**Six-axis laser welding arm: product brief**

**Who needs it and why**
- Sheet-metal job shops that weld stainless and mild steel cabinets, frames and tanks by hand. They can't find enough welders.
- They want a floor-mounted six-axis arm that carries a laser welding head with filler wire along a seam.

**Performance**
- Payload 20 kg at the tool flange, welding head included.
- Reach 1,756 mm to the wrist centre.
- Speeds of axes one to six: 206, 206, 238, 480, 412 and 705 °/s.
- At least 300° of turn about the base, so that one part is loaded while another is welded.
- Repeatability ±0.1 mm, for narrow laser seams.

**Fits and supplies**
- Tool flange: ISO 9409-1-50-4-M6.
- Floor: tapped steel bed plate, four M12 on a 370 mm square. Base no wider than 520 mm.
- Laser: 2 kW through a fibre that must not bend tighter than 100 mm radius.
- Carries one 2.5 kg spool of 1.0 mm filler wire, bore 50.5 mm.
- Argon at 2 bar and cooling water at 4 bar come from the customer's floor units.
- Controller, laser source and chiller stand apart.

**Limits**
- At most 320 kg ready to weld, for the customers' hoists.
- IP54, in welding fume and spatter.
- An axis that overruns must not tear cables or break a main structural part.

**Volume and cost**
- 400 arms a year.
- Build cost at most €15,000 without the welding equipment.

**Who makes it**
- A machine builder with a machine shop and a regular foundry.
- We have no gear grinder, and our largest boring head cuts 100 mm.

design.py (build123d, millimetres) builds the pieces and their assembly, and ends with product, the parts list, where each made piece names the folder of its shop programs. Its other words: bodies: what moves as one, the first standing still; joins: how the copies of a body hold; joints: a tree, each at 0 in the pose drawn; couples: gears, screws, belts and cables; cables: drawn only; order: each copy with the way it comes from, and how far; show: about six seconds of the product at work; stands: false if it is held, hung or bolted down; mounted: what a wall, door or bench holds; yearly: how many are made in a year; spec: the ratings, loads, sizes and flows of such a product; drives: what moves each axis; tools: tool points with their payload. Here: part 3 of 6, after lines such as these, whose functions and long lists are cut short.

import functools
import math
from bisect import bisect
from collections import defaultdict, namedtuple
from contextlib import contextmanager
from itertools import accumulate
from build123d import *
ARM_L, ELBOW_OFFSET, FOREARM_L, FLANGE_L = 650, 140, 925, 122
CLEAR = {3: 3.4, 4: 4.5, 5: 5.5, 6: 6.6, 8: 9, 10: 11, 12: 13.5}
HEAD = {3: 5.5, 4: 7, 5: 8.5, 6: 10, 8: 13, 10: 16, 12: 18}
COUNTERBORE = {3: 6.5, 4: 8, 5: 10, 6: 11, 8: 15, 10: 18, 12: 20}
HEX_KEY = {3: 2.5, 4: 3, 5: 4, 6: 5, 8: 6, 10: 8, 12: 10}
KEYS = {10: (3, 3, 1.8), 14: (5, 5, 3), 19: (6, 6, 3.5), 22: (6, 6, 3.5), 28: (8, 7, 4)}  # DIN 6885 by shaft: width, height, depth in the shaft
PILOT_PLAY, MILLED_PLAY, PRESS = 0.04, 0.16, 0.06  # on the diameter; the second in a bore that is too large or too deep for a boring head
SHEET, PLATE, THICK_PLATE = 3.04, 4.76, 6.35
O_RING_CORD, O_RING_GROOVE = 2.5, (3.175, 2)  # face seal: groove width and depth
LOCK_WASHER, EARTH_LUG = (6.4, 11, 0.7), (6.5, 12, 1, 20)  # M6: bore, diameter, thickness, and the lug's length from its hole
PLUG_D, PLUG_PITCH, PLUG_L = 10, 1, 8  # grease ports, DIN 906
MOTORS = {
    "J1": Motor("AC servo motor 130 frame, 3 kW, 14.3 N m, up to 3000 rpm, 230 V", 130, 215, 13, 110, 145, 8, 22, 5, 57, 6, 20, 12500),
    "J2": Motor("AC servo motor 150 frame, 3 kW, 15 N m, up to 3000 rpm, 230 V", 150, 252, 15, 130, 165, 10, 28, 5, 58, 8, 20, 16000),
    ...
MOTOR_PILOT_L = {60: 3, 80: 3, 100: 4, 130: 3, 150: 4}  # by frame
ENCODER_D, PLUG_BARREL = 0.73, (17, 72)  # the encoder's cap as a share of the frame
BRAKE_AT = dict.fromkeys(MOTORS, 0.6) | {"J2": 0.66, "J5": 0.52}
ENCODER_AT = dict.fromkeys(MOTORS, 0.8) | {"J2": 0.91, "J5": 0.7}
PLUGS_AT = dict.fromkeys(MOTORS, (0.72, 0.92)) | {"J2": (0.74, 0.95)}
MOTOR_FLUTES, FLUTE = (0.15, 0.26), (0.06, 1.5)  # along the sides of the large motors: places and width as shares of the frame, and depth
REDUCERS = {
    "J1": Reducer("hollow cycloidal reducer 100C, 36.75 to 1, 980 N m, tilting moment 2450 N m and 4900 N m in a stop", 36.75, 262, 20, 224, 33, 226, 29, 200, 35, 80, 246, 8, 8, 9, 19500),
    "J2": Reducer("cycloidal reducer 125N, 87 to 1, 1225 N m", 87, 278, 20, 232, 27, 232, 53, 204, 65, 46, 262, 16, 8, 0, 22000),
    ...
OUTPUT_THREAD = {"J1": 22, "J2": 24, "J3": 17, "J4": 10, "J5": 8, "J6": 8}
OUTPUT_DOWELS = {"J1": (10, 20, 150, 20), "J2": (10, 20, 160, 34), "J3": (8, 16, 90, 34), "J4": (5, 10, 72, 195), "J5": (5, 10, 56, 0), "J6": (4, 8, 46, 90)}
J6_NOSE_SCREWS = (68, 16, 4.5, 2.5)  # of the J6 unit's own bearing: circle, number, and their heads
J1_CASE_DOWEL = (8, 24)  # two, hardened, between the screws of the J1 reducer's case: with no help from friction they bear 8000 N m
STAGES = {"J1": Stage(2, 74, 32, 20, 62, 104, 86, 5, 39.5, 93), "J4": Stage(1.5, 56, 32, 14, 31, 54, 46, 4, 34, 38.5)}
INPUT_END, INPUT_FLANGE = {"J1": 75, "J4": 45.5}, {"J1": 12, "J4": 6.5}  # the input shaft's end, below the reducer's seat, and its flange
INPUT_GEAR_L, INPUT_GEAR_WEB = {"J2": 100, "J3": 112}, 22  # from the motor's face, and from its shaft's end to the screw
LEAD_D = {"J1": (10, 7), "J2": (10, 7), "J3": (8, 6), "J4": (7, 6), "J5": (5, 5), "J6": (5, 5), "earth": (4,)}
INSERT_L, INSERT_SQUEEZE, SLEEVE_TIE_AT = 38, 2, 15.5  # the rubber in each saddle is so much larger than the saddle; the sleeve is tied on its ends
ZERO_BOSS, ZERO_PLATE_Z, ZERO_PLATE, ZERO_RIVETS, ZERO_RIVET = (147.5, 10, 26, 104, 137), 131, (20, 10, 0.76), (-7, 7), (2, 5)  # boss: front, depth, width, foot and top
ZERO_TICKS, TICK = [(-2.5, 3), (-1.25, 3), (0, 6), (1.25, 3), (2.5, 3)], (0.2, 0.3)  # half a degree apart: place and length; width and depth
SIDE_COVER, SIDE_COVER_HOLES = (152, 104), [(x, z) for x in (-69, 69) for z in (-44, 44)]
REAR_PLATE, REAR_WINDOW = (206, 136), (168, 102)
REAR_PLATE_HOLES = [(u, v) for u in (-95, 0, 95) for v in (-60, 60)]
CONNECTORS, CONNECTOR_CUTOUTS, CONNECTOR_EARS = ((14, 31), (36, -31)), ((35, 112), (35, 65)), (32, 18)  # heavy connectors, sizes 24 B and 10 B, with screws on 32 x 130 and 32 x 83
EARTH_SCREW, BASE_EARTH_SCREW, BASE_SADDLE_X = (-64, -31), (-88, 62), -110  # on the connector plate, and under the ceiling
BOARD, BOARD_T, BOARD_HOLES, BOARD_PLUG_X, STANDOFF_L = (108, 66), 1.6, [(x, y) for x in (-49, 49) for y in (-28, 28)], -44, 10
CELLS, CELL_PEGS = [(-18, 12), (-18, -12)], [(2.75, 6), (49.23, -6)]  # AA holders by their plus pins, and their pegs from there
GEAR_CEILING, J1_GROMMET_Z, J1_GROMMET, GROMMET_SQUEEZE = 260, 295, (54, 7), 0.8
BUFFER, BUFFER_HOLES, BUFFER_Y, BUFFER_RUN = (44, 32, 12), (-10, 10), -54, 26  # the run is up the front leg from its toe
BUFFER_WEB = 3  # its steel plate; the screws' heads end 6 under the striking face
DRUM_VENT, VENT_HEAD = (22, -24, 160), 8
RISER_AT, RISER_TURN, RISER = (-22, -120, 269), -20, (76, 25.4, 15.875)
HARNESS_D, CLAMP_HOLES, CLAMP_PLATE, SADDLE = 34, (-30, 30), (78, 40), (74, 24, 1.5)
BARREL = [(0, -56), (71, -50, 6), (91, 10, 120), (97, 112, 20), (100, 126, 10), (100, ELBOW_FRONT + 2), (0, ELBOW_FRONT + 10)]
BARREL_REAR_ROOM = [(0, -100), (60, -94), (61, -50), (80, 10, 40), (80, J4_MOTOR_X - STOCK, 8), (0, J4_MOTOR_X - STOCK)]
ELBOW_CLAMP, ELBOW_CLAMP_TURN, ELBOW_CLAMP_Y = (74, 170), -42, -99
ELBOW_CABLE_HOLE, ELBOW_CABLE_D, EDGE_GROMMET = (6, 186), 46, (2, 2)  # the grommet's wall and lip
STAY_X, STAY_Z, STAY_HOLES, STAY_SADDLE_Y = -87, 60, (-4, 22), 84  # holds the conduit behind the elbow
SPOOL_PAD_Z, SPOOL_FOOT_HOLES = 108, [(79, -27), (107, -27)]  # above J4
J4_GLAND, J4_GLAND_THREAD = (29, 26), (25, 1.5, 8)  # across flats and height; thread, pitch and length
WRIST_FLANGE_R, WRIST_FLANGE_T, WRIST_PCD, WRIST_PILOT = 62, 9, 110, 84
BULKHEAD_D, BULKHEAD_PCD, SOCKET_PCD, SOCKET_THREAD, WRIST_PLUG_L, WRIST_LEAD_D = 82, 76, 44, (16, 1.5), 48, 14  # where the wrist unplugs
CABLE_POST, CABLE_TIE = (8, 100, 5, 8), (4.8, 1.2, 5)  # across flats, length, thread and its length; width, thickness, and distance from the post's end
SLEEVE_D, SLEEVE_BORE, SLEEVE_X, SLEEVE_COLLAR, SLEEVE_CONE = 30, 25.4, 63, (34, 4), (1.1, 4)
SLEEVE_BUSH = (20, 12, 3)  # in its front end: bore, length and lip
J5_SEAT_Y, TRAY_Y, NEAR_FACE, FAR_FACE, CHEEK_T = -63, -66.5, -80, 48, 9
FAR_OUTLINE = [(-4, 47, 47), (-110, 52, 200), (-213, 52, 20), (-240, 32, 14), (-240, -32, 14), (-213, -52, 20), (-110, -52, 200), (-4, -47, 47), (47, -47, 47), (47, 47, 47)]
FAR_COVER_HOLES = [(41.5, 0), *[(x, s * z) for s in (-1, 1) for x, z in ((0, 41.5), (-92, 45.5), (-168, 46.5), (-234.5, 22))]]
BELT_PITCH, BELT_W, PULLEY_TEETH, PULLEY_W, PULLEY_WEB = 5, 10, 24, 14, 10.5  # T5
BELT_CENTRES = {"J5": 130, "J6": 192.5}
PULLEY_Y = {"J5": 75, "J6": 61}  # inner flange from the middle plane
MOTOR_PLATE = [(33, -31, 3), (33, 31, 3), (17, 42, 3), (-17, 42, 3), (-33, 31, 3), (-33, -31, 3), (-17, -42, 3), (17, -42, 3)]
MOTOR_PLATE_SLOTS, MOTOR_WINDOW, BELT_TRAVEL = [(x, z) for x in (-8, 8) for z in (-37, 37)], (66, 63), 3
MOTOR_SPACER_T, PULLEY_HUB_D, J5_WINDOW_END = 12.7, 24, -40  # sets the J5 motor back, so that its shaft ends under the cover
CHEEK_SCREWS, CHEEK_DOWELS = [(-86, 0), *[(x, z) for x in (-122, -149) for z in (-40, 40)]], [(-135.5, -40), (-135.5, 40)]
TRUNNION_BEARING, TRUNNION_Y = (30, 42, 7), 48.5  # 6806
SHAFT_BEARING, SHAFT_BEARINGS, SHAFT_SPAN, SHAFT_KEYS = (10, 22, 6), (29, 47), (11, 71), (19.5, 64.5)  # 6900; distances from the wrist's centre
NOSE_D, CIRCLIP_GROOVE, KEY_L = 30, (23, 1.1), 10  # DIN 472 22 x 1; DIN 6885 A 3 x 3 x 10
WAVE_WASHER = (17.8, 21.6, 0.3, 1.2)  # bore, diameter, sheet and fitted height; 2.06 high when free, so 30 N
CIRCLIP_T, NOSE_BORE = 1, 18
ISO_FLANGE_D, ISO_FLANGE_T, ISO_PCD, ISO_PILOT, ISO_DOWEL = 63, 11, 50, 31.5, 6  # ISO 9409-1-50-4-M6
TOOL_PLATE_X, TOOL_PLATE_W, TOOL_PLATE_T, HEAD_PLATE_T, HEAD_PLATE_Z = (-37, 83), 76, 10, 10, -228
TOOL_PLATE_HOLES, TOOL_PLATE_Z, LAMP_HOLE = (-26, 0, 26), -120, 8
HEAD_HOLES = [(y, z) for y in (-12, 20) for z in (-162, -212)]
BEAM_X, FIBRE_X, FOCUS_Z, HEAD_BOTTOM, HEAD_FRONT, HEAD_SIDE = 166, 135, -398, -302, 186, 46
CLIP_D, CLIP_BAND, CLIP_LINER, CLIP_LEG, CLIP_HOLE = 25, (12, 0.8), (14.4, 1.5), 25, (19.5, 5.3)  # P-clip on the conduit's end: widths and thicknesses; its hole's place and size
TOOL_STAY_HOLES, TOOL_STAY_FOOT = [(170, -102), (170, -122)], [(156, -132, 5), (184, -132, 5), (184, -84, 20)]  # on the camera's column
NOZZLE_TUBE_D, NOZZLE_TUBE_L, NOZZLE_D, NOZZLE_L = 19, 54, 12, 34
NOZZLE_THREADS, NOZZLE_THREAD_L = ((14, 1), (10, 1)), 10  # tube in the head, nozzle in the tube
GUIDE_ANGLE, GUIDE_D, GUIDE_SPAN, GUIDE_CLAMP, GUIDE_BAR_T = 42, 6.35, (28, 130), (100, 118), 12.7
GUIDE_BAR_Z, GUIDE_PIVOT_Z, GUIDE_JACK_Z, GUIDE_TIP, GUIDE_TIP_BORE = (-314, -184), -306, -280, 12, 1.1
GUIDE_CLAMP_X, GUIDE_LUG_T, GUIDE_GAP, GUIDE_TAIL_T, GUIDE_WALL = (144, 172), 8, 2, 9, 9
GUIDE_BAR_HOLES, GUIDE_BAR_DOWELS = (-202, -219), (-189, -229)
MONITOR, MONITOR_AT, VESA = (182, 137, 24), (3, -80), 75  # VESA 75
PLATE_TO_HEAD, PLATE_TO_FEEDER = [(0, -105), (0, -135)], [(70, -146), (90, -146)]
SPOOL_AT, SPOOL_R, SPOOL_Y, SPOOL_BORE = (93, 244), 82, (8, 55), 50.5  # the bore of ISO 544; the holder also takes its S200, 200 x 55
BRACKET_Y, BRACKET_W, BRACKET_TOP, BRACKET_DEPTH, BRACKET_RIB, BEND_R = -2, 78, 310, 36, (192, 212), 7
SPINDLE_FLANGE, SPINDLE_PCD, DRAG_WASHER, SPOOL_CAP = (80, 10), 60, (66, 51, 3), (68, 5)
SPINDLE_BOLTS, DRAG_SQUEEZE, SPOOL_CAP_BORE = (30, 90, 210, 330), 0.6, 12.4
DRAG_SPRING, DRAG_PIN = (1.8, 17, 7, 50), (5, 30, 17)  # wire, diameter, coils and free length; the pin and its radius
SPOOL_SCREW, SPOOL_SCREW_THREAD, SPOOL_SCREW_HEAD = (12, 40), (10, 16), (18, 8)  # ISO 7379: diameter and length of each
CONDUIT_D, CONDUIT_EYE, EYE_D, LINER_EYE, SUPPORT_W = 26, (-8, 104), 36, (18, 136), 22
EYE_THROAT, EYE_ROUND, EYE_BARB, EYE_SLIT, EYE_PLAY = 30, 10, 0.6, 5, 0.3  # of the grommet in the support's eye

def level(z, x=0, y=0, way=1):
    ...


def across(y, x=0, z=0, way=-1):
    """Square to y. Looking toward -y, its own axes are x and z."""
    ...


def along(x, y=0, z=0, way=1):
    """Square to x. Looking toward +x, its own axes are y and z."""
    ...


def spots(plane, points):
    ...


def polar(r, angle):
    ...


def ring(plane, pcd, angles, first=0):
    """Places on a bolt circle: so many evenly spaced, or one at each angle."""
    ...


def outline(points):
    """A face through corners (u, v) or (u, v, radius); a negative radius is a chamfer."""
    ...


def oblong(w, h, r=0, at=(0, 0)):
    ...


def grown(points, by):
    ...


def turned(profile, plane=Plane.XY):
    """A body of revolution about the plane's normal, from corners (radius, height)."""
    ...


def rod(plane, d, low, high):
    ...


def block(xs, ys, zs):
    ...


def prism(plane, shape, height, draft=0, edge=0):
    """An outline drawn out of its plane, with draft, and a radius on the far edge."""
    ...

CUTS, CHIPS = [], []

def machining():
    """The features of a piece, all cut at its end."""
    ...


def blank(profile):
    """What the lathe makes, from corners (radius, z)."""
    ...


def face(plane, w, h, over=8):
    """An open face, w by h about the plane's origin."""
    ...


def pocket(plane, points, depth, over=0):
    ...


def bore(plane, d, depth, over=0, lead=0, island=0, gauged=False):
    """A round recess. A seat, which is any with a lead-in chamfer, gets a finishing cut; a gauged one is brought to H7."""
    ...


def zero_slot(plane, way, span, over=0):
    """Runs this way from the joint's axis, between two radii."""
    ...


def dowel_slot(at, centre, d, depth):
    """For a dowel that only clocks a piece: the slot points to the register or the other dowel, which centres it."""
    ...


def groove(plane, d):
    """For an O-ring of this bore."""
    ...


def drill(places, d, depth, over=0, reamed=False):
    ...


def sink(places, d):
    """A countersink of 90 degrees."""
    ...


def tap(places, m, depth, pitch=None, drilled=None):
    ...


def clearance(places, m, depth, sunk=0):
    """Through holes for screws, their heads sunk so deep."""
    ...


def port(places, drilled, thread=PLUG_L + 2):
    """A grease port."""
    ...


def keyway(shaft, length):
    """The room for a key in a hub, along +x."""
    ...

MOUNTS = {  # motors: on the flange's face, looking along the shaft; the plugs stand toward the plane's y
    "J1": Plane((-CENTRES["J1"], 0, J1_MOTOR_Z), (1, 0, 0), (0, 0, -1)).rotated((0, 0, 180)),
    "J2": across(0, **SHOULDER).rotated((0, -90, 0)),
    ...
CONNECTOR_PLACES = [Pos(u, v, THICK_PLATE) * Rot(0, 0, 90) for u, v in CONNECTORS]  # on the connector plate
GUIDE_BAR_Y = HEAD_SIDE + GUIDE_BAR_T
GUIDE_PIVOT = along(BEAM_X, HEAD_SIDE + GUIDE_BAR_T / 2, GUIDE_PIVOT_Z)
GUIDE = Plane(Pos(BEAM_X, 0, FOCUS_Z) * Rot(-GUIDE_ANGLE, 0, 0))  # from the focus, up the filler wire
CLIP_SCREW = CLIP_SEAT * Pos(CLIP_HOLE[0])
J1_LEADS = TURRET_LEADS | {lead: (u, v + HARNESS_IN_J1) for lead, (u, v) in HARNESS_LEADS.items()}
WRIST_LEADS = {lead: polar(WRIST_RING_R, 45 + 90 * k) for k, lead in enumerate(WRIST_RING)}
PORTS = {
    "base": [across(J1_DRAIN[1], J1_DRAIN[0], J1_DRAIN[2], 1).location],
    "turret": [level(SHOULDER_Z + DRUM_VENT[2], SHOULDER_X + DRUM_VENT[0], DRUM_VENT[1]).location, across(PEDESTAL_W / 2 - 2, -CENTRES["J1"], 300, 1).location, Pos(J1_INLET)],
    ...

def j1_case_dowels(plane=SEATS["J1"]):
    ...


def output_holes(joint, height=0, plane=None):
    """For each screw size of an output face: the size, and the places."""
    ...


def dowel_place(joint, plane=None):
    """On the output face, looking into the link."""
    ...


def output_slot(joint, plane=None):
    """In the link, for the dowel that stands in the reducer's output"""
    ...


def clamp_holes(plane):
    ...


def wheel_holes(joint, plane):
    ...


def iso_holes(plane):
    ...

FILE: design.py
def make_tool_flange():
    """ISO 9409-1-50-4-M6."""
    spigot = (REDUCERS["J6"].bore - PILOT_PLAY) / 2
    with BuildPart() as flange, machining():
        blank([(0, -3), (spigot, -3, -0.5), (spigot, 0), (ISO_FLANGE_D / 2 - 0.02, 0, -0.5), (ISO_FLANGE_D / 2 - 0.02, ISO_FLANGE_T, -0.5), (ISO_PILOT / 2, ISO_FLANGE_T, -0.5), (ISO_PILOT / 2, ISO_FLANGE_T - 6), (0, ISO_FLANGE_T - 6)])
        front = level(ISO_FLANGE_T)
        for m, places in output_holes("J6", plane=front):
            clearance(places, m, ISO_FLANGE_T, sunk=5)
        tap(iso_holes(front), 6, ISO_FLANGE_T + 2)
        drill(ring(front, ISO_PCD, 1), ISO_DOWEL, 7, reamed=True)
        port(PORTS["flange"], 12.5)
        output_slot("J6", Plane.XY)
        groove(level(0, way=-1), 30)
        zero_slot(level(0, way=-1), (-1, 0, 0), (24, 37))
    return flange.part


def make_nozzle_tube():
    (outer, _), (inner, pitch), r = *NOZZLE_THREADS, NOZZLE_TUBE_D / 2
    with BuildPart() as tube, machining():
        blank([(4.5, -9), (outer / 2, -9, -0.7), (outer / 2, -2), (outer / 2 - 0.8, -2), (outer / 2 - 0.8, 0), (r, 0, -0.5), (r, NOZZLE_TUBE_L - 7), (r - 2.5, NOZZLE_TUBE_L),
               (inner / 2, NOZZLE_TUBE_L), (inner / 2, NOZZLE_TUBE_L - NOZZLE_THREAD_L - 4), (4.5, NOZZLE_TUBE_L - NOZZLE_THREAD_L - 4)])
        for way in (-1, 1):  # flats for a 17 mm spanner
            face(along(way * 8.5, z=8, way=way), 12, 9.525, over=2)
    return tube.part


def make_nozzle():
    inner, r = NOZZLE_THREADS[1][0] / 2, NOZZLE_D / 2
    with BuildPart() as nozzle:
        blank([(3, -2 - NOZZLE_THREAD_L), (inner, -2 - NOZZLE_THREAD_L, -0.7), (inner, -2), (inner - 0.8, -2), (inner - 0.8, 0), (r, 0), (r, NOZZLE_L - 12), (3, NOZZLE_L), (2, NOZZLE_L), (2, NOZZLE_L - 10), (3, NOZZLE_L - 10)])
    return nozzle.part


def make_wire_guide():
    """Heights from the focus."""
    (tip, top), r = GUIDE_SPAN, GUIDE_D / 2
    with BuildPart() as guide, machining():
        blank([(1, tip), (r, tip, -0.3), (r, top - 8), (2.3, top - 8), (2.3, top - 6), (3, top - 6), (3, top, -0.6), (1, top)])
        tap([level(tip, way=-1).location], 4, 7)
    return guide.part


SPINDLE_L = SPOOL_Y[1] - BRACKET_Y - 3  # shorter than the spool, so that the spring presses the cap on the felt
SPOOL_CAP_AT = SPOOL_Y[1] - BRACKET_Y + DRAG_WASHER[2] - DRAG_SQUEEZE
DRAG_SPRING_L = SPINDLE_L + SPOOL_SCREW[1] - SPOOL_CAP_AT - SPOOL_CAP[1]


def make_spool_spindle():
    (d, t), journal = SPINDLE_FLANGE, SPOOL_BORE / 2 - 0.1
    with BuildPart() as spindle, machining():
        blank([(0, 0), (d / 2, 0, -0.5), (d / 2, t, -0.5), (journal, t), (journal, SPINDLE_L, -1.5), (0, SPINDLE_L)])
        tap(ring(level(0, way=-1), SPINDLE_PCD, SPINDLE_BOLTS), 6, 12)
        tap([level(SPINDLE_L).location], SPOOL_SCREW_THREAD[0], SPOOL_SCREW_THREAD[1] + 4)
        drill([level(SPINDLE_L, DRAG_PIN[2]).location], DRAG_PIN[0], 11, reamed=True)
    return spindle.part


def make_spool_cap():
    """Carries the felt drag washer and presses it on the spool, and slides on a pin that keeps it from turning."""
    with BuildPart() as cap, machining():
        blank([(SPOOL_CAP_BORE / 2, 0), (SPOOL_CAP[0] / 2, 0), (SPOOL_CAP[0] / 2, SPOOL_CAP[1], -1), (SPOOL_CAP_BORE / 2, SPOOL_CAP[1])])
        drill([level(SPOOL_CAP[1], DRAG_PIN[2]).location], CLEAR[DRAG_PIN[0]], SPOOL_CAP[1] + 1)
    return cap.part


def make_drag_spring():
    """86 N at the length that the screw's shoulder gives it."""
    wire, d, *_ = DRAG_SPRING
    with BuildPart() as spring:
        add(make_ring(d - 2 * wire, d, DRAG_SPRING_L))
    return spring.part


# ================================================================ milled and sawn pieces
def plate(shape, thickness, holes=()):
    """An outline with what is cut out of it."""
    flat = outline(shape) if isinstance(shape, list) else shape
    flat = flat.cut(*holes).face() if holes else flat
    CUTS.append(dict(kind="plate", face=flat, thickness=thickness))
    extrude(flat, thickness, dir=(0, 0, 1))


def discs(points, d):
    return [Face(Wire.make_circle(d / 2, level(0, *p))) for p in points]


def make_wrist_cheek():
    """The fork's far prong."""
    outer, (_, od, width) = level(CHEEK_T), TRUNNION_BEARING
    with BuildPart() as cheek, machining():
        plate(FAR_OUTLINE, CHEEK_T)
        pocket(outer, oblong(71, 85, 12, (-BELT_CENTRES["J6"], 0)), CHEEK_T)
        bore(level(CHEEK_T, -BELT_CENTRES["J5"]), 48, CHEEK_T)  # room for the J5 encoder
        bore(outer, od - 3.5, CHEEK_T)
        clearance(spots(outer, CHEEK_SCREWS), 5, CHEEK_T, sunk=5.2)
        first, second = spots(outer, CHEEK_DOWELS)
        drill([first], 5, CHEEK_T + 1, reamed=True)
        dowel_slot(second, first.position, 5, CHEEK_T + 0.5)
        tap(spots(outer, FAR_COVER_HOLES), 3, CHEEK_T + 1)
        bore(level(0, way=-1), od, TRUNNION_Y - FAR_FACE + width, lead=0.5)
    return cheek.part


HEAD_PLATE_X = TOOL_PLATE_X[1] - HEAD_PLATE_T
FLANGE_RECESS = FLANGE_L + TOOL_PLATE_Z


def make_tool_plate():
    """Its origin is on J6, on its underside."""
    top, under = level(TOOL_PLATE_T), level(0, way=-1)
    with BuildPart() as arm, machining():
        plate([(x, y, -1) for x, y in oblong(TOOL_PLATE_X[1] - TOOL_PLATE_X[0], TOOL_PLATE_W, at=(sum(TOOL_PLATE_X) / 2, 0))], TOOL_PLATE_T)
        bore(top, ISO_FLANGE_D, FLANGE_RECESS, lead=0.5)
        drill(ring(top.offset(-FLANGE_RECESS), ISO_PCD, 1), ISO_DOWEL, TOOL_PLATE_T, reamed=True)
        clearance(spots(top, [(HEAD_PLATE_X + HEAD_PLATE_T / 2, y) for y in TOOL_PLATE_HOLES]), 5, TOOL_PLATE_T)
        bore(top.offset(-FLANGE_RECESS), ISO_PILOT, TOOL_PLATE_T - FLANGE_RECESS)
        clearance(iso_holes(under), 6, TOOL_PLATE_T - FLANGE_RECESS, sunk=4)
    return arm.part


def make_head_plate():
    """In y and z of the tool."""
    top = TOOL_PLATE_Z - TOOL_PLATE_T
    with BuildPart() as hanger, machining():
        plate([(-TOOL_PLATE_W / 2, top), (-TOOL_PLATE_W / 2, HEAD_PLATE_Z, -2), (TOOL_PLATE_W / 2, HEAD_PLATE_Z, -2), (TOOL_PLATE_W / 2, top)], HEAD_PLATE_T)
        clearance(spots(level(0, way=-1), [(y, -z) for y, z in HEAD_HOLES]), 6, HEAD_PLATE_T, sunk=6.2)
        tap([across(top, y, HEAD_PLATE_T / 2, 1).location for y in TOOL_PLATE_HOLES], 5, 12)
    return hanger.part


GUIDE_CLAMP_FRAME = along(GUIDE_CLAMP_X[0]).location
GUIDE_SET_SCREW = GUIDE.location * Pos(0, GUIDE_WALL, sum(GUIDE_CLAMP) / 2) * Rot(-90, 0, 0)
GUIDE_JACK = across(GUIDE_BAR_Y + GUIDE_GAP + GUIDE_TAIL_T, BEAM_X, GUIDE_JACK_Z, 1).location


def on_guide_bar(heights, y=GUIDE_BAR_Y):
    return [across(y, BEAM_X, z, 1).location for z in heights]


def make_guide_bar():
    """Dowelled to the head's side; in the tool's frame."""
    with BuildPart() as bar, machining():
        add(block((BEAM_X - GUIDE_BAR_T / 2, BEAM_X + GUIDE_BAR_T / 2), (HEAD_SIDE, GUIDE_BAR_Y), GUIDE_BAR_Z))
        clearance(on_guide_bar(GUIDE_BAR_HOLES), 5, GUIDE_BAR_T)
        upper, lower = on_guide_bar(GUIDE_BAR_DOWELS)
        drill([upper], 4, GUIDE_BAR_T + 1, reamed=True)
        dowel_slot(lower, upper.position, 4, GUIDE_BAR_T + 0.5)
        drill([GUIDE_PIVOT.offset(GUIDE_BAR_T / 2).location], 6.1, GUIDE_BAR_T + 1)
    return bar.part


def make_guide_clamp():
    """Aims the wire: the two nuts on its pivot move it across the beam, 1 mm a turn, and lock it; the jack screw tips it, 3 mm a turn at the focus. In y and z of the tool."""
    on_guide = lambda side, run: tuple(GUIDE.from_local_coords((0, side, run)))[1:]
    (low, high), thickness, here = GUIDE_CLAMP, GUIDE_CLAMP_X[1] - GUIDE_CLAMP_X[0], GUIDE_CLAMP_FRAME.inverse()
    inner, outer, top = GUIDE_BAR_Y + GUIDE_GAP, GUIDE_BAR_Y + GUIDE_GAP + GUIDE_TAIL_T, GUIDE_JACK_Z + 5
    crook = (outer - on_guide(0, high)[0]) / math.cos(math.radians(GUIDE_ANGLE))
    with BuildPart() as clamp, machining():
        plate([(HEAD_SIDE - 1, GUIDE_PIVOT_Z + 7, 5), (HEAD_SIDE - 1, GUIDE_PIVOT_Z - 7, 5), on_guide(-7, low), (*on_guide(GUIDE_WALL, low), 2), (*on_guide(GUIDE_WALL, high), 2),
               (*on_guide(crook, high), 8), (outer, top, 2), (inner, top, 1), (inner, GUIDE_PIVOT_Z + 7, 6.5)], thickness)
        pocket(level(thickness), oblong(26, 46, 6.5, (inner - 13, GUIDE_PIVOT_Z)), thickness - GUIDE_LUG_T)  # room for the bar and a nut
        tap([here * GUIDE_PIVOT.offset(GUIDE_CLAMP_X[0] + GUIDE_LUG_T - BEAM_X).location], 6, GUIDE_LUG_T + 2)
        drill([here * GUIDE.offset(high).location], 6.4, high - low + 1)
        tap([here * GUIDE_SET_SCREW], 4, GUIDE_WALL - 1, drilled=GUIDE_WALL + 0.8)
        tap([here * GUIDE_JACK], 4, GUIDE_TAIL_T + 1.5)
    return clamp.part


def make_clamp_riser():
    with BuildPart() as riser, machining():
        Box(*RISER, align=(Align.CENTER, Align.CENTER, Align.MIN))
        drill(clamp_holes(level(RISER[2])), CLEAR[5], RISER[2] + 1)
    return riser.part


# ================================================================ sheet metal and the board
def make_side_cover():
    with BuildPart() as lid, machining():
        plate(oblong(*SIDE_COVER, 3), SHEET, discs(SIDE_COVER_HOLES, CLEAR[5]))
        drill(spots(level(SHEET), BOARD_HOLES), 4.2, SHEET + 1)  # for flush standoffs
    return lid.part


def connector_ears(k):
    return oblong(CONNECTOR_EARS[0], CONNECTOR_CUTOUTS[k][1] + CONNECTOR_EARS[1])


def connector_holes(height=0):
    return [place * Pos(u, v, height) for k, place in enumerate(CONNECTOR_PLACES) for u, v in connector_ears(k)]


def make_connector_plate():
    with BuildPart() as panel, machining():
        plate(oblong(*REAR_PLATE, 5), THICK_PLATE, [outline(oblong(length, width, 2, at)) for at, (width, length) in zip(CONNECTORS, CONNECTOR_CUTOUTS)])
        clearance(spots(level(THICK_PLATE), REAR_PLATE_HOLES), 5, THICK_PLATE)
        tap(connector_holes(), 4, THICK_PLATE + 1.5)
        tap(spots(level(THICK_PLATE), [EARTH_SCREW]), 6, THICK_PLATE + 2)
    return panel.part


def make_motor_plate():
    """Slides to tension a wrist belt."""
    m = MOTORS["J5"]
    with BuildPart() as mount, machining():
        plate(MOTOR_PLATE, PLATE, discs([(0, 0)], m.pilot + 0.2) + [outline(oblong(CLEAR[4] + BELT_TRAVEL, CLEAR[4], CLEAR[4] / 2, p)) for p in MOTOR_PLATE_SLOTS])
        tap(ring(level(PLATE), m.pcd, 4, 45), m.screw, PLATE + 2)
    return mount.part


def make_motor_spacer():
    """Between the J5 motor and its plate."""
    m = MOTORS["J5"]
    with BuildPart() as spacer, machining():
        plate(oblong(m.frame, m.frame, 7), MOTOR_SPACER_T, discs([(0, 0)], m.pilot + 0.4))
        clearance(ring(level(MOTOR_SPACER_T), m.pcd, 4, 45), m.screw, MOTOR_SPACER_T)
    return spacer.part


def sockets(plane):
    return ring(plane, SOCKET_PCD, 4, 45)


def make_wrist_bulkhead():
    """Closes the wrist's neck and carries the sockets of both motors and both encoders."""
    with BuildPart() as bulkhead, machining():
        plate(discs([(0, 0)], BULKHEAD_D)[0], PLATE)
        clearance(ring(level(PLATE), BULKHEAD_PCD, 4), 3, PLATE)
        tap(sockets(level(PLATE)), SOCKET_THREAD[0], PLATE + 3, SOCKET_THREAD[1])
        tap([level(PLATE).location], CABLE_POST[2], PLATE + 2)
    return bulkhead.part


def zero_ticks():
    return [((u, ZERO_PLATE[1] / 2 - 0.5 - length), (u, ZERO_PLATE[1] / 2 - 0.5)) for u, length in ZERO_TICKS]


def make_zero_plate():
    """The dog's tip stands over the long tick when J1 is at zero."""
    (w, h, t), (width, depth) = ZERO_PLATE, TICK
    with BuildPart() as scale_plate:
        plate(oblong(w, h, 1), t, discs([(u, 0) for u in ZERO_RIVETS], ZERO_RIVET[0] + 0.2))
        add([block((u - width / 2, u + width / 2), (low, high), (t - depth, t)) for (u, low), (_, high) in zero_ticks()], mode=Mode.SUBTRACT)
    return scale_plate.part


def make_clamp_plate():
    """Keeps the harness off the casting."""
    with BuildPart() as pad:
        plate(oblong(*CLAMP_PLATE, 8), SHEET, discs([(u, 0) for u in CLAMP_HOLES], CLEAR[5]))
    return pad.part


VESA_HOLES = [(MONITOR_AT[0] + u, MONITOR_AT[1] + v) for u, v in oblong(VESA, VESA)]


def make_monitor_plate():
    """Carries the monitor and the wire feeder; in y and z of the tool."""
    left, right, top = MONITOR_AT[0] - 46, MONITOR_AT[0] + 46, MONITOR_AT[1] + 46
    with BuildPart() as mount, machining():
        plate([(left, top, 6), (left, -146, 6), (right, -146, 4), (right, -155, 4), (100, -155, 6), (100, -118, 6), (right, -118, 6), (right, top, 6)], PLATE, discs(VESA_HOLES, CLEAR[4]))
        holes = spots(level(PLATE), PLATE_TO_HEAD + PLATE_TO_FEEDER)
        drill(holes, CLEAR[4], PLATE + 1)
        sink(holes, 9.2)
    return mount.part


def make_conduit_support():
    """Under the two top screws of the wrist's flange; in y and z of the forearm."""
    (y, top), (eye_y, eye_z), feet = LINER_EYE, CONDUIT_EYE, [polar(WRIST_PCD / 2, a) for a in (75, 105)]
    with BuildSketch() as flat:
        add(outline([(-22, 40), (y + SUPPORT_W / 2, 40), (y + SUPPORT_W / 2, top + 12, 8), (y - SUPPORT_W / 2, top + 12, 8), (y - SUPPORT_W / 2, 72, 10), (-22, 60, 4)]))
        with Locations((eye_y, eye_z)):
            Circle(EYE_D / 2 + 6.5)
        with Locations((0, 0)):
            Circle(50, mode=Mode.SUBTRACT)
        add(outline([(23, 30), (40, 30), (40, 66), (23, 50)]), mode=Mode.SUBTRACT)  # clear of the next screw
    with BuildPart() as support, machining():
        plate(flat.face(), THICK_PLATE, discs([CONDUIT_EYE], EYE_D))
        clearance(spots(level(THICK_PLATE), feet), 5, THICK_PLATE)
        tap(spots(level(THICK_PLATE), [LINER_EYE]), 6, THICK_PLATE + 2)
    return support.part


def make_conduit_stay():
    """On the elbow's back."""
    left, right = STAY_HOLES[0] - 11, STAY_SADDLE_Y + SADDLE[0] / 2 + 2
    with BuildPart() as stay, machining():
        plate(oblong(right - left, SADDLE[1], 8, ((left + right) / 2, 0)), THICK_PLATE, discs([(y, 0) for y in STAY_HOLES], CLEAR[6]))
        tap(clamp_holes(level(THICK_PLATE, STAY_SADDLE_Y)), 5, THICK_PLATE + 2)
    return stay.part

def make_tool_stay():
    """Behind the monitor. It carries the clip on the conduit's end, so that no pull reaches the fibre's socket; in x and z of the tool."""
    x, _, z = CLIP_SCREW.position
    with BuildPart() as stay, machining():
        plate([*TOOL_STAY_FOOT, (x + 5, z + 7, 5), (x - 7, z + 7, 5)], PLATE, discs(TOOL_STAY_HOLES, CLEAR[5]))
        tap(spots(level(PLATE), [(x, z)]), 5, PLATE + 2)
    return stay.part


BRACKET_WEB = BRACKET_W / 2 - BEND_R - PLATE  # half the flat between the side bends
BRACKET_RELIEF = 5
BRACKET_HEAD = [(BRACKET_W / 2, BRACKET_RIB[1] - SPOOL_PAD_Z + BRACKET_RELIEF), (BRACKET_W / 2, BRACKET_TOP - SPOOL_PAD_Z - 16, 4), (BRACKET_W / 2 - 16, BRACKET_TOP - SPOOL_PAD_Z, 4)]
BRACKET_BOLTS = [(u, SPOOL_AT[1] - SPOOL_PAD_Z + v) for u, v in (polar(SPINDLE_PCD / 2, a) for a in SPINDLE_BOLTS)]


def make_spool_bracket():
    """A channel with a foot. Its origin is on the foot's underside, on the back of the web."""
    turn, (low, high) = BEND_R + PLATE, (z - SPOOL_PAD_Z for z in BRACKET_RIB)
    start, foot = turn + BRACKET_RELIEF, BRACKET_WEB - BRACKET_RELIEF
    half = [(foot, turn), (foot, start), (BRACKET_WEB, start), (BRACKET_WEB, high), (BRACKET_WEB, high + BRACKET_RELIEF), *BRACKET_HEAD]
    flange = [(0, 0), (turn, 0, turn), (turn, BRACKET_DEPTH), (BEND_R, BRACKET_DEPTH), (BEND_R, PLATE, BEND_R), (0, PLATE)]
    with BuildPart() as bracket:
        extrude(outline([*half, *[(-p[0], *p[1:]) for p in half[::-1]]]), PLATE, dir=(0, 0, 1))
        side = prism(across(high, BRACKET_WEB), flange, high - start) - prism(along(0), [(high, turn + 1), (high + 1, turn + 1), (high + 1, BRACKET_DEPTH), (low, BRACKET_DEPTH)], BRACKET_W)
        add([side, side.mirror(Plane.YZ)])
        add(prism(Plane((foot, turn, 0), (0, -1, 0), (-1, 0, 0)), flange, 2 * foot))
        with Locations(*spots(level(PLATE), BRACKET_BOLTS), *[across(PLATE, x - SPOOL_AT[0], BRACKET_Y - y, 1).location for x, y in SPOOL_FOOT_HOLES]):
            Hole(CLEAR[6] / 2, PLATE)
    return bracket.part


def make_battery_board():
    """Two lithium cells that keep the six encoders' turns."""
    with BuildPart() as board:
        plate(oblong(*BOARD), BOARD_T, discs(BOARD_HOLES, 3.2) + discs([(x + u, y + v) for x, y in CELLS for u, v in CELL_PEGS], 2.64))
    return board.part


# ================================================================ standard parts
def hexagon(across_flats):
    return [polar(across_flats / math.sqrt(3), 60 * k) for k in range(6)]


def socketed(profile, key, top, depth):
    with BuildPart() as screw:
        add(turned(profile))
        add(prism(level(top - depth), hexagon(key), depth + 1), mode=Mode.SUBTRACT)
    return screw.part


def make_cap_screw(m, length):
    return socketed([(0, -length), (m / 2, -length, -0.4), (m / 2, 0), (HEAD[m] / 2, 0), (HEAD[m] / 2, m, -0.1 * m), (0, m)], HEX_KEY[m], m, 0.55 * m)


def make_button_screw(m, length):
    return socketed([(0, -length), (m / 2, -length, -0.4), (m / 2, 0), (0.95 * m, 0), (0.95 * m, 0.1 * m), (0.42 * m, 0.55 * m), (0, 0.55 * m)], HEX_KEY[m - 1], 0.55 * m, 0.3 * m)


def make_countersunk_screw(m, length):
    return socketed([(0, -length), (m / 2, -length, -0.4), (m / 2, -0.62 * m), (1.12 * m, 0), (0, 0)], HEX_KEY[m - 1], 0, 0.35 * m)


def make_set_screw(m, length):
    return socketed([(0, -length), (m / 2, -length, -0.7), (m / 2, 0), (0, 0)], m / 2, 0, m / 2)


SHOULDER_NECK = (7.9, 3)


def make_shoulder_screw():
    """Its shoulder ends on z = 0."""
    (d, length), (m, tip), (head, height), (neck, run) = SPOOL_SCREW, SPOOL_SCREW_THREAD, SPOOL_SCREW_HEAD, SHOULDER_NECK
    return socketed([(0, -tip), (m / 2, -tip, -0.8), (m / 2, -run), (neck / 2, -run), (neck / 2, 0), (d / 2, 0), (d / 2, length), (head / 2, length), (head / 2, length + height, -0.8), (0, length + height)], 6, length + height, 4.9)


def make_hex_bolt(m, length):
    with BuildPart() as bolt:
        add(turned([(0, -length), (m / 2, -length, -0.6), (m / 2, 0), (0, 0)]))
        add(prism(Plane.XY, hexagon(HEAD[m]), {6: 4, 12: 7.5}[m]))
    return bolt.part


NUT_T = 5.2  # M6


def make_nut():
    return prism(Plane.XY, hexagon(HEAD[6]), NUT_T) - rod(Plane.XY, 6, 0, NUT_T)


def make_zero_rivet():
    r, length = ZERO_RIVET[0] / 2, ZERO_RIVET[1]
    return turned([(0, -length), (r, -length, -0.3), (r, 0), (1.75, 0), (1.75, 1.3, 1.1), (0, 1.3)])


def make_ring(bore_d, od, t):
    """Washers, bonded seals and lenses."""
    return turned([(bore_d / 2, 0), (od / 2, 0), (od / 2, t), (bore_d / 2, t)])


def make_dowel(d, length):
    return turned([(0, 0), (d / 2, 0, -0.5), (d / 2, length, -0.5), (0, length)])


def make_o_ring(bore_d, cord=O_RING_CORD):
    return Solid.make_torus((bore_d + cord) / 2, cord / 2)


def make_grease_plug():
    return socketed([(0, -PLUG_L), (PLUG_D / 2, -PLUG_L, -0.6), (PLUG_D / 2, 0), (0, 0)], 5, 0, 4)


def make_vent_plug():
    return socketed([(0, -PLUG_L), (PLUG_D / 2, -PLUG_L, -0.6), (PLUG_D / 2, VENT_HEAD, -0.8), (0, VENT_HEAD)], 5, VENT_HEAD, 4)


def make_earth_lug():
    """A crimped ring tongue; its barrel points along -x."""
    bore_d, od, t, length = EARTH_LUG
    with BuildPart() as lug:
        add(make_ring(bore_d, od, t))
        add(block((-length, -4), (-2.5, 2.5), (0, t)))
        add(rod(along(0, z=3), 5.6, -length, 8 - length))
    return lug.part


def make_standoff():
    """Its closed end lies flush in the sheet."""
    return turned([(0, 0), (2.1, 0), (2.1, STANDOFF_L), (1.5, STANDOFF_L), (1.5, STANDOFF_L - 6.5), (0, STANDOFF_L - 6.5)])


def make_shaft_seal(d, od, width):
    """Its lip faces the grease, at +z."""
    r, out = d / 2, od / 2
    return turned([(r + 1.5, 0), (out, 0, -0.6), (out, width, -0.6), (out - 2.2, width), (out - 2.2, 2), (r + 2.2, 2), (r + 2.6, width - 0.4), (r + 1.5, width - 0.4), (r, width - 2)])


def make_conduit_grommet():
    """The conduit slides and tilts in its rounded throat as the wrist moves. Its flange lies on z = 0."""
    r, end = EYE_D / 2, -THICK_PLATE - EYE_PLAY
    with BuildPart() as grommet:
        add(turned([(0, end - 2), (r - 0.4, end - 2), (r + EYE_BARB, end), (r, end), (r, 0), (r + 2.5, 0), (r + 2.5, 2, 1), (0, 2)]))
        with Locations((0, 0, end / 2)):
            Torus(EYE_THROAT / 2 + EYE_ROUND, EYE_ROUND, mode=Mode.INTERSECT)
        with Locations((r, 0)):
            Box(r, EYE_SLIT, EYE_D, mode=Mode.SUBTRACT)
    return grommet.part


def lead_holes(leads, low, high):
    return [rod(level(0, *at), LEAD_D[name][k], low, high) for (name, k), at in leads.items()]


def make_j1_grommet():
    """Squeezed in its hole, with a lip under the wall, it grips the leads where they leave the cable tube."""
    r, depth = (J1_GROMMET[0] + GROMMET_SQUEEZE) / 2, J1_GROMMET[1]
    with BuildPart() as grommet:
        add(turned([(0, -depth - 3), (r + 1, -depth - 3, -2), (r + 1, -depth), (r, -depth), (r, 0), (r + 2.5, 0), (r + 2.5, 3, 1.5), (0, 3)]))
        add(lead_holes(J1_LEADS, -depth - 3, 3), mode=Mode.SUBTRACT)
    return grommet.part


def make_insert(d, leads):
    """A saddle of this size squeezes it on each lead, and its ends keep the leads from the saddle's edges."""
    r, swell, end, land = d / 2, (d + INSERT_SQUEEZE) / 2, INSERT_L / 2, SADDLE[1] / 2
    with BuildPart() as insert:
        add(turned([(0, -end), (r, -end), (r, -land), (swell, 2 - land), (swell, land - 2), (r, land), (r, end), (0, end)]))
        add(lead_holes(leads, -end, end), mode=Mode.SUBTRACT)
    return insert.part


def make_sleeve_tie():
    """Draws the sleeve's cuff into the end of an insert."""
    (width, t, _), r = CABLE_TIE, HARNESS_D / 2 - 0.2
    with BuildPart() as tie:
        add(turned(oblong(t, width, at=(r + t / 2, 0))))
        add(block((-3.5, 3.5), (r + 0.4, r + 5), (-3, 3)))
    return tie.part


def make_elbow_grommet():
    """A U of rubber round the edge of the elbow's cable hole."""
    (wall, lip), j4, hole = EDGE_GROMMET, along(0, z=ELBOW_OFFSET), across(0, *ELBOW_CABLE_HOLE)
    wider = lambda profile, by: turned([(r and r + by, *rest) for r, *rest in profile], j4)
    band = lambda d: hole * make_ring(d, ELBOW_CABLE_D + 2 * lip, -ELBOW_CLAMP_Y)
    with BuildPart() as grommet:
        add(band(ELBOW_CABLE_D - 2 * wall))
        add(wider(BARREL, wall) - wider(BARREL_REAR_ROOM, -wall), mode=Mode.INTERSECT)
        add(wider(BARREL, 0) - wider(BARREL_REAR_ROOM, 0) - rod(hole, ELBOW_CABLE_D + GROMMET_SQUEEZE, 0, -ELBOW_CLAMP_Y), mode=Mode.SUBTRACT)
    return grommet.part


def make_j4_gland():
    """Seals and grips the wrist's four leads, and holds them in the middle of the turning sleeve."""
    (flats, height), (m, _, length) = J4_GLAND, J4_GLAND_THREAD
    with BuildPart() as gland:
        add(turned([(0, -length), (m / 2, -length, -1), (m / 2, height, 3), (0, height)]))
        add([prism(Plane.XY, hexagon(flats), 5), prism(level(10), hexagon(flats), 11)])
        add(lead_holes(WRIST_LEADS, -length, height), mode=Mode.SUBTRACT)
    return gland.part


def make_sleeve_grommet():
    """Its lip lies on z = 0."""
    (bore_d, length, lip), r, rim = SLEEVE_BUSH, (SLEEVE_BORE + GROMMET_SQUEEZE) / 2, SLEEVE_D / 2
    return turned([(bore_d / 2, -length, 1), (r, -length, -1), (r, 0), (rim, 0), (rim, lip, 1), (bore_d / 2, lip, lip)])


SOCKET_BACK = 14


def make_wrist_connector():
    """Panel socket with its keyed plug screwed on."""
    r = SOCKET_THREAD[0] / 2
    with BuildPart() as plug:
        add(turned([(0, -SOCKET_BACK), (6, -SOCKET_BACK), (6, -7), (r, -7, -0.8), (r, 0), (7.5, 0), (7.5, 20), (7, 20), (7, WRIST_PLUG_L - 6), (4, WRIST_PLUG_L), (0, WRIST_PLUG_L)]))
        add(prism(Plane.XY, hexagon(18), 4))
    return plug.part


def make_cable_post():
    """The wrist's leads are tied to it, so that the twist of J4 stays off their plugs."""
    flats, length, m, stud = CABLE_POST
    with BuildPart() as post:
        add(prism(Plane.XY, hexagon(flats), length))
        add(turned([(0, -stud), (m / 2, -stud, -0.4), (m / 2, 0), (0, 0)]))
    return post.part


def make_cable_tie():
    """Round the post and the sleeve beside it."""
    (width, t, _), r, back = CABLE_TIE, WRIST_LEAD_D / 2, CABLE_POST[0] / 2
    loop = [*hexagon(CABLE_POST[0])[:4], *[(way * (r + 2), -back - 2 * r, r) for way in (-1, 1)]]
    with BuildPart() as tie:
        add(prism(level(-width / 2), grown(loop, t), width))
        add(block((-3.5, 3.5), (back, back + 5), (-4, 4)))
        add(prism(level(-5), loop, 10), mode=Mode.SUBTRACT)
    return tie.part


def make_guide_tip():
    """Heights from the focus."""
    seat, r = GUIDE_SPAN[0], GUIDE_TIP_BORE / 2
    return turned([(r, GUIDE_TIP), (1.3, GUIDE_TIP), (2.8, GUIDE_TIP + 9), (2.8, seat), (2, seat), (2, seat + 5, -0.4), (r + 0.45, seat + 5), (r, seat + 3)])


def make_bearing_ring(size, outer):
    d, od, width = size
    middle = d + 0.33 * (od - d)
    return make_ring(middle + 0.1, od, width) if outer else make_ring(d, middle - 0.1, width)


def make_open_bearing_ring(size, outer):
    d, od, width = size
    middle, ball = d + 0.33 * (od - d), 0.2 * (od - d)
    row = lambda play: turned([(middle / 2 - 0.5, (width - ball) / 2 - play), (middle / 2 + ball / 2 + play, width / 2), (middle / 2 - 0.5, (width + ball) / 2 + play)])
    return make_bearing_ring(size, outer) - row(0.05) if outer else make_bearing_ring(size, outer) + row(0)


def make_circlip():
    with BuildPart() as clip:
        add(make_ring(CIRCLIP_GROOVE[0] - 5, CIRCLIP_GROOVE[0], CIRCLIP_T))
        with Locations((0, -10)):
            Box(5, 8, 4, mode=Mode.SUBTRACT)
    return clip.part


def make_wave_washer():
    """Three waves."""
    bore_d, od, t, height = WAVE_WASHER
    rim = lambda d: Edge.make_spline([Vector(*polar(d / 2, a), (height - t + polar(height - t, 3 * a)[0]) / 2) for a in range(0, 360, 10)], periodic=True)
    with BuildPart() as washer:
        extrude(Face.make_surface_from_curves(rim(bore_d), rim(od)), t, dir=(0, 0, 1))
    return washer.part


def make_key():
    return prism(Plane.XY, oblong(KEYS[10][0], KEY_L, KEYS[10][0] / 2), KEYS[10][1])


def make_push_in_fitting(male):
    """M6, for a 6 mm tube; the seat of its thread is on z = 0."""
    with BuildPart() as fitting:
        add(prism(Plane.XY, hexagon(10), 8))
        add(turned([(0, 8), (5, 8), (5, 18), (4, 18), (4, 19.5), (5.5, 19.5), (5.5, 21), (0, 21)]))
        add(rod(Plane.XY, 6, -4.5, 0) if male else rod(Plane.XY, 6, 0, 6), mode=Mode.ADD if male else Mode.SUBTRACT)
        add([rod(Plane.XY, 3, -5, 9), rod(Plane.XY, 6.1, 9, 21)], mode=Mode.SUBTRACT)
    return fitting.part


def make_saddle(d):
    (length, width, t), r = SADDLE, d / 2
    half = [(length / 2, 0), (length / 2, t), (r + t, t, 1), (r + t, 2 * r + t, r + t)]
    with BuildPart() as saddle:
        add(prism(across(width / 2), [*half, *[(-p[0], *p[1:]) for p in half[::-1]], (-r, 0), (-r, 2 * r, r), (r, 2 * r, r), (r, 0)], width))
        with Locations(*clamp_holes(level(t))):
            Hole(CLEAR[5] / 2)
    return saddle.part


CLIP_AXIS = across(0, z=CLIP_D / 2 + CLIP_LINER[1] + CLIP_BAND[1])


def make_clip_band():
    (width, t), r = CLIP_BAND, CLIP_D / 2 + CLIP_LINER[1]
    with BuildPart() as band:
        add(rod(CLIP_AXIS, 2 * (r + t), -width / 2, width / 2))
        add(prism(Plane.XY, [(0, -width / 2), (CLIP_LEG, -width / 2, 5), (CLIP_LEG, width / 2, 5), (0, width / 2)], 2 * t))
        add([rod(CLIP_AXIS, 2 * r, -width, width), rod(level(0, CLIP_HOLE[0]), CLIP_HOLE[1], 0, 2 * t)], mode=Mode.SUBTRACT)
    return band.part


def make_clip_liner():
    width, t = CLIP_LINER
    with BuildPart() as liner:
        add(turned(oblong(t, width, at=((CLIP_D + t) / 2, 0)), CLIP_AXIS))
    return liner.part


def make_buffer():
    with BuildPart() as pad:
        add(prism(Plane.XY, oblong(*BUFFER[:2], 2), BUFFER[2], edge=1))
        with Locations(*spots(level(BUFFER[2]), [(u, 0) for u in BUFFER_HOLES])):
            CounterBoreHole(CLEAR[5] / 2, COUNTERBORE[5] / 2, BUFFER[2] - BUFFER_WEB)
    return pad.part


CONNECTOR_FLANGE, GLAND_Z, LEVER = 4, 96, [(46, 22), (22, 30)]  # a lever's arms and its grip


def make_heavy_connector(k):
    """Bulkhead housing and insert, with the hood of the floor cable latched on it by a lever at each end, which swings out lengthwise."""
    width, length = CONNECTOR_CUTOUTS[k]
    with BuildPart() as plug:
        add(prism(Plane.XY, oblong(width + 8, length + 28, 4), CONNECTOR_FLANGE))
        add(prism(level(-18), oblong(width - 1, length - 1, 3), 18))
        add(prism(Plane.XY, oblong(width + 5, length + 5, 5), 28))
        add(prism(level(28), oblong(width + 8, length + 8, 6), 46, 5, 4))
        add([prism(level(20), oblong(w, reach, 4, (0, way * ((length + reach) / 2 - 19))), 16) for w, reach in LEVER for way in (-1, 1)])
        add(prism(level(74), hexagon(29), 8))
        add(turned([(0, 82), (13, 82), (13, GLAND_Z, 4), (0, GLAND_Z)]))
        with Locations(*spots(level(CONNECTOR_FLANGE), connector_ears(k))):
            Hole(CLEAR[4] / 2, CONNECTOR_FLANGE)
    return plug.part


# ================================================================ servo motors: the flange's face on z = 0, the shaft toward +z
def notched(m):
    """The section of a motor's body, with room for its screws."""
    a, b = m.frame / 2, m.pcd / math.sqrt(8) - HEAD[m.screw] / 2 - 0.75
    half, depth = FLUTE[0] * m.frame / 2, FLUTE[1]
    flutes = [(a - d, share * m.frame + u, 0.3) for share in MOTOR_FLUTES for u, d in ((-half, 0), (-half, depth), (half, depth), (half, 0))] * (m.frame >= 100)
    corner = [*flutes, (a, b, -1.5), (b, b, 1), (b, a, -1.5), *[(y, x, r) for x, y, r in flutes[::-1]]]
    return [((x, -y, -x, y)[k], (y, x, -y, -x)[k], r) for k in range(4) for x, y, r in corner]


def make_motor_stator(joint):
    m = MOTORS[joint]
    back, spigot = -BRAKE_AT[joint] * m.length, MOTOR_PILOT_L[m.frame]
    with BuildPart() as stator:
        add(prism(level(-m.flange), oblong(m.frame, m.frame, 8), m.flange))
        add(prism(level(back), notched(m), -back - m.flange))
        add(turned([(0, 0), ((m.pilot - PILOT_PLAY) / 2, 0), ((m.pilot - PILOT_PLAY) / 2, spigot, -0.5), (0, spigot)]))
        add([rod(Plane.XY, m.shaft + 6.1, back, spigot), rod(Plane.XY, m.frame / 2 + 1, back + 8, -m.flange - 8)], mode=Mode.SUBTRACT)
        with Locations(*ring(Plane.XY, m.pcd, 4, 45)):
            Hole(CLEAR[m.screw] / 2, m.flange)
    return stator.part


def end_thread(m):
    return min(2.8 * m.end_screw, m.shaft_l)


def keyed_end(shaft, start, end):
    """A shaft's end with its key on +x."""
    w, h, sunk = KEYS[shaft]
    return rod(Plane.XY, shaft - 0.02, start, end) + block((shaft / 2 - sunk, shaft / 2 + h - sunk), (0.01 - w / 2, w / 2 - 0.01), (start + 1, end - 1))


def make_motor_rotor(joint):
    m = MOTORS[joint]
    with BuildPart() as rotor:
        add(rod(Plane.XY, m.shaft + 6, -ENCODER_AT[joint] * m.length - 6, m.shoulder))
        add(rod(Plane.XY, m.frame / 2, 8.05 - BRAKE_AT[joint] * m.length, -m.flange - 8.05))
        add(keyed_end(m.shaft, m.shoulder, m.shaft_l))
        add(rod(Plane.XY, m.end_screw, m.shaft_l - end_thread(m), m.shaft_l), mode=Mode.SUBTRACT)
    return rotor.part


def make_motor_brake(joint):
    m = MOTORS[joint]
    with BuildPart() as brake:
        add(prism(level(-ENCODER_AT[joint] * m.length), notched(m), (ENCODER_AT[joint] - BRAKE_AT[joint]) * m.length - 1))
        add(rod(Plane.XY, m.frame - 3, -BRAKE_AT[joint] * m.length - 1, -BRAKE_AT[joint] * m.length))
        add(rod(Plane.XY, m.shaft + 7, -m.length, 0), mode=Mode.SUBTRACT)
    return brake.part


def make_motor_encoder(joint):
    m = MOTORS[joint]
    d, front = ENCODER_D * m.frame, -ENCODER_AT[joint] * m.length
    with BuildPart() as encoder:
        add(prism(level(front, way=-1), oblong(d, d, d / (2 if m.frame < 100 else 5)), m.length + front, edge=2))
        add(rod(Plane.XY, m.shaft + 7, front - 7, front), mode=Mode.SUBTRACT)
    return encoder.part


def plug_mouth(joint, k):
    """Where the power lead (0) or the encoder's lead (1) leaves its plug, looking along the lead."""
    m = MOTORS[joint]
    if m.frame < 100:
        return along(-8, (1 - 2 * k) * (ENCODER_D * m.frame / 2 + 3.6), -ENCODER_AT[joint] * m.length - 5, -1).location
    return along(PLUG_BARREL[0] / 2 - PLUG_BARREL[1], m.frame / 2 + 16, -PLUGS_AT[joint][k] * m.length, -1).location


def make_motor_plug(joint, k):
    """Socket and keyed plug."""
    m, (d, length), mouth = MOTORS[joint], PLUG_BARREL, Plane(plug_mouth(joint, k))
    with BuildPart() as plug:
        if m.frame < 100:
            add(prism(mouth.offset(-16), oblong(7, 10, 1), 16))
        else:
            add(turned([(0, -length), (d / 2, -length, 5), (d / 2, -40), (d / 2 + 1, -40), (d / 2 + 1, -14), (d / 2 - 0.5, -12), (d / 2 - 0.5, 0, -1), (0, 0)], mouth))
            add(rod(across(0, -2, -PLUGS_AT[joint][k] * m.length, 1), d - 3, (ENCODER_D if k else 1) * m.frame / 2, m.frame / 2 + 16))
    return plug.part


# ================================================================ reducers: the seat of the flange on z = 0, the output toward +z
INPUT_COLLAR = 10  # the bearing that keeps a hollow input shaft in its place


def races(joint):
    """Inner and outer radius of the main bearings, and where each lies: an angular contact pair, or one crossed roller bearing."""
    r = REDUCERS[joint]
    outer, section = r.out_d / 2 + 1, round(r.out_d / 15)
    rows = [(5 - r.depth, 5 - r.depth + section), (r.nose - 6 - section, r.nose - 6)] if "cycloidal" in r.name else [(1, r.nose - 5)]
    return outer - section, outer, rows


def make_reducer_case(joint):
    r, (inner, outer, rows) = REDUCERS[joint], races(joint)
    spigot = (r.body - PILOT_PLAY) / 2
    with BuildPart() as case:
        add(turned([(inner + 2.2, -r.depth), (spigot, -r.depth, -0.8), (spigot, 0), (r.od / 2, 0, -0.5), (r.od / 2, r.flange, -0.5), (r.nose_d / 2, r.flange), (r.nose_d / 2, r.nose, -0.8),
                    (r.out_d / 2 + 0.2, r.nose), (r.out_d / 2 + 0.2, rows[-1][1]), (inner + 2.2, rows[-1][1])]))
        add([rod(Plane.XY, 2 * outer, *row) for row in rows], mode=Mode.SUBTRACT)
        with Locations(*ring(level(r.flange), r.pcd, r.screws, r.first)):
            Hole(CLEAR[r.screw] / 2, r.flange)
        if joint == "J1":
            with Locations(*j1_case_dowels(level(0))):
                Cylinder(J1_CASE_DOWEL[0] / 2, J1_CASE_DOWEL[1] + 2, mode=Mode.SUBTRACT)  # blind, so that the dowels are shut in
        if joint == "J6":
            pcd, count, d, height = J6_NOSE_SCREWS
            head = rod(Plane.XY, d, 0, height) - prism(level(1), hexagon(2), height)
            add([at * head for at in ring(level(r.nose), pcd, count)])
    return case.part


def make_reducer_bearing(joint):
    inner, outer, rows = races(joint)
    return make_ring(2 * inner + 0.06, 2 * outer, rows[0][1] - rows[0][0])


def make_reducer_output(joint):
    """The carrier with its discs and cranks, or the flexspline on its hub."""
    r, (inner, _, rows) = REDUCERS[joint], races(joint)
    pilot, low, high = (r.out_d - PILOT_PLAY) / 2, rows[0][0] - 0.03, rows[-1][1] + 0.03
    with BuildPart() as output:
        add(turned([(r.bore / 2, 0.5 - r.depth), (inner + 2, 0.5 - r.depth), (inner + 2, low), (inner, low), (inner, high), (pilot, high), (pilot, r.out, -0.4), (r.bore / 2, r.out, -0.4)]))
        if joint in STAGES:
            add(rod(Plane.XY, r.bore + INPUT_COLLAR, -0.05, INPUT_COLLAR + 0.05), mode=Mode.SUBTRACT)
        add([at * rod(Plane.XY, m, -OUTPUT_THREAD[joint], 0) for m, places in output_holes(joint, plane=level(r.out)) for at in places], mode=Mode.SUBTRACT)
        d, length, *_ = OUTPUT_DOWELS[joint]
        add(dowel_place(joint, level(r.out))[0] * rod(Plane.XY, d, -length / 2 - 1, 0), mode=Mode.SUBTRACT)
    return output.part


def make_hollow_input(joint):
    """The input shaft of J1 or J4, with the flange for its wheel."""
    r, s, end = REDUCERS[joint], STAGES[joint], -INPUT_END[joint]
    pilot, back, sleeve = (s.pilot - PILOT_PLAY) / 2, end + INPUT_FLANGE[joint], r.bore / 2 - 0.05
    collar = sleeve + INPUT_COLLAR / 2
    with BuildPart() as shaft:
        add(turned([(s.bore / 2 + 1, end), (pilot, end, -0.5), (pilot, back), (sleeve, back), (sleeve, 0), (collar, 0), (collar, INPUT_COLLAR), (sleeve, INPUT_COLLAR), (sleeve, r.out - 2), (s.bore / 2 + 1, r.out - 2)]))
        add([at * rod(Plane.XY, s.screw, 0, INPUT_FLANGE[joint]) for at in wheel_holes(joint, level(end))], mode=Mode.SUBTRACT)
    return shaft.part


def keyed_hub(shaft, profile, low, high):
    with BuildPart() as hub:
        add(turned(profile))
        add(level(low + 1) * keyway(shaft, high - low - 2), mode=Mode.SUBTRACT)
    return hub.part


def make_input_gear(joint):
    """The sun gear of J2 or J3, on its motor's shaft; heights from the motor's face."""
    m, r, end = MOTORS[joint], REDUCERS[joint].bore / 2 - 0.5, INPUT_GEAR_L[joint]
    seat, room = m.shaft_l + INPUT_GEAR_WEB, COUNTERBORE[m.end_screw] / 2
    return keyed_hub(m.shaft, [(m.shaft / 2, m.shoulder, -0.5), (r, m.shoulder), (r, end - 24), (r - 5, end - 22), (r - 5, end, -1), (room, end), (room, seat), (CLEAR[m.end_screw] / 2, seat),
                               (CLEAR[m.end_screw] / 2, m.shaft_l + 1), (m.shaft / 2, m.shaft_l + 1)], m.shoulder - 1, m.shaft_l + 1)


J5_INPUT_L, J5_INPUT_THREAD = PULLEY_WEB - 0.5, 14


def make_j5_input():
    """Wave generator and input shaft; heights outward from its pulley's seat."""
    m, r = MOTORS["J5"], REDUCERS["J5"]
    with BuildPart() as shaft:
        add(rod(Plane.XY, r.bore - 0.1, -24, -4))
        add(rod(Plane.XY, m.shaft + 6, -4, 0))
        add(keyed_end(m.shaft, 0, J5_INPUT_L))
        add(rod(Plane.XY, m.end_screw, J5_INPUT_L - J5_INPUT_THREAD, J5_INPUT_L), mode=Mode.SUBTRACT)
    return shaft.part


J6_HUB_WEB = SHAFT_SPAN[1] + 4


def make_j6_input():
    """Wave generator with a hub for the bevel shaft; heights from the wrist's centre."""
    start, web, r = SHAFT_BEARINGS[1] + SHAFT_BEARING[2], SHAFT_SPAN[1] + 0.5, REDUCERS["J6"].bore / 2 - 0.05
    return keyed_hub(10, [(5, start, -0.3), (7, start), (7, 58), (9, 60), (9, 78), (r, 78), (r, 98), (4.5, 98), (4.5, J6_HUB_WEB), (CLEAR[4] / 2, J6_HUB_WEB), (CLEAR[4] / 2, web), (5, web)], start - 1, web)


# ================================================================ belts and bevel gears
PULLEY_R = PULLEY_TEETH * BELT_PITCH / (2 * math.pi)
DRIVEN_HUB = PULLEY_Y["J6"] - SHAFT_BEARINGS[1] - SHAFT_BEARING[2]


def motor_pulley(joint):
    """From its inner flange, back to the motor's shoulder and on to its washer."""
    m, flange = MOTORS[joint], PULLEY_Y[joint] - abs(MOUNTS[joint].origin.Y)
    return flange - m.shoulder, m.shaft_l + 0.5 - flange


def make_pulley(shaft, hub=0, web=PULLEY_WEB):
    """T5, with a hub behind it, and a recess or a boss for the end screw."""
    land, step = PULLEY_R - 0.4, 360 / PULLEY_TEETH
    teeth = [polar(r, step * k + a) for k in range(PULLEY_TEETH) for r, a in ((land - 1.3, -4), (land, -2.7), (land, 2.7), (land - 1.3, 4))]
    with BuildPart() as pulley:
        add(prism(level(1.5), teeth, PULLEY_W - 3))
        add([rod(Plane.XY, 42, 0, 1.5), rod(Plane.XY, 42, PULLEY_W - 1.5, PULLEY_W), rod(Plane.XY, PULLEY_HUB_D if shaft > 10 else shaft + 4, -hub, web)])
        add([rod(Plane.XY, shaft, -hub, web), rod(Plane.XY, 22, web, web + PULLEY_W), level(-hub) * keyway(shaft, web + hub)], mode=Mode.SUBTRACT)
    return pulley.part


def make_belt(joint):
    """Round the driven pulley at the origin and the motor's at -x."""
    span, wrap = BELT_CENTRES[joint], math.pi * PULLEY_R

    def on_belt(s, h):
        way, s = (1, s) if s < span + wrap else (-1, s - span - wrap)
        x, y = (span / 2 - s, PULLEY_R + h) if s < span else tuple(Vector(polar(PULLEY_R + h, 90 + 180 * (s - span) / wrap)) - Vector(span / 2, 0))[:2]
        return way * x - span / 2, way * y

    teeth = [on_belt((k + 0.5) * BELT_PITCH + u, h) for k in range(round(2 * (span + wrap) / BELT_PITCH)) for u, h in ((-1.3, -0.35), (-0.85, -1.55), (0.85, -1.55), (1.3, -0.35))]
    back = outline(oblong(span + 2 * PULLEY_R + 1.2, 2 * PULLEY_R + 1.2, PULLEY_R + 0.6, (-span / 2, 0)))
    return prism(level((PULLEY_W - BELT_W) / 2), Face(back.outer_wire(), [Wire.make_polygon(teeth)]), BELT_W)
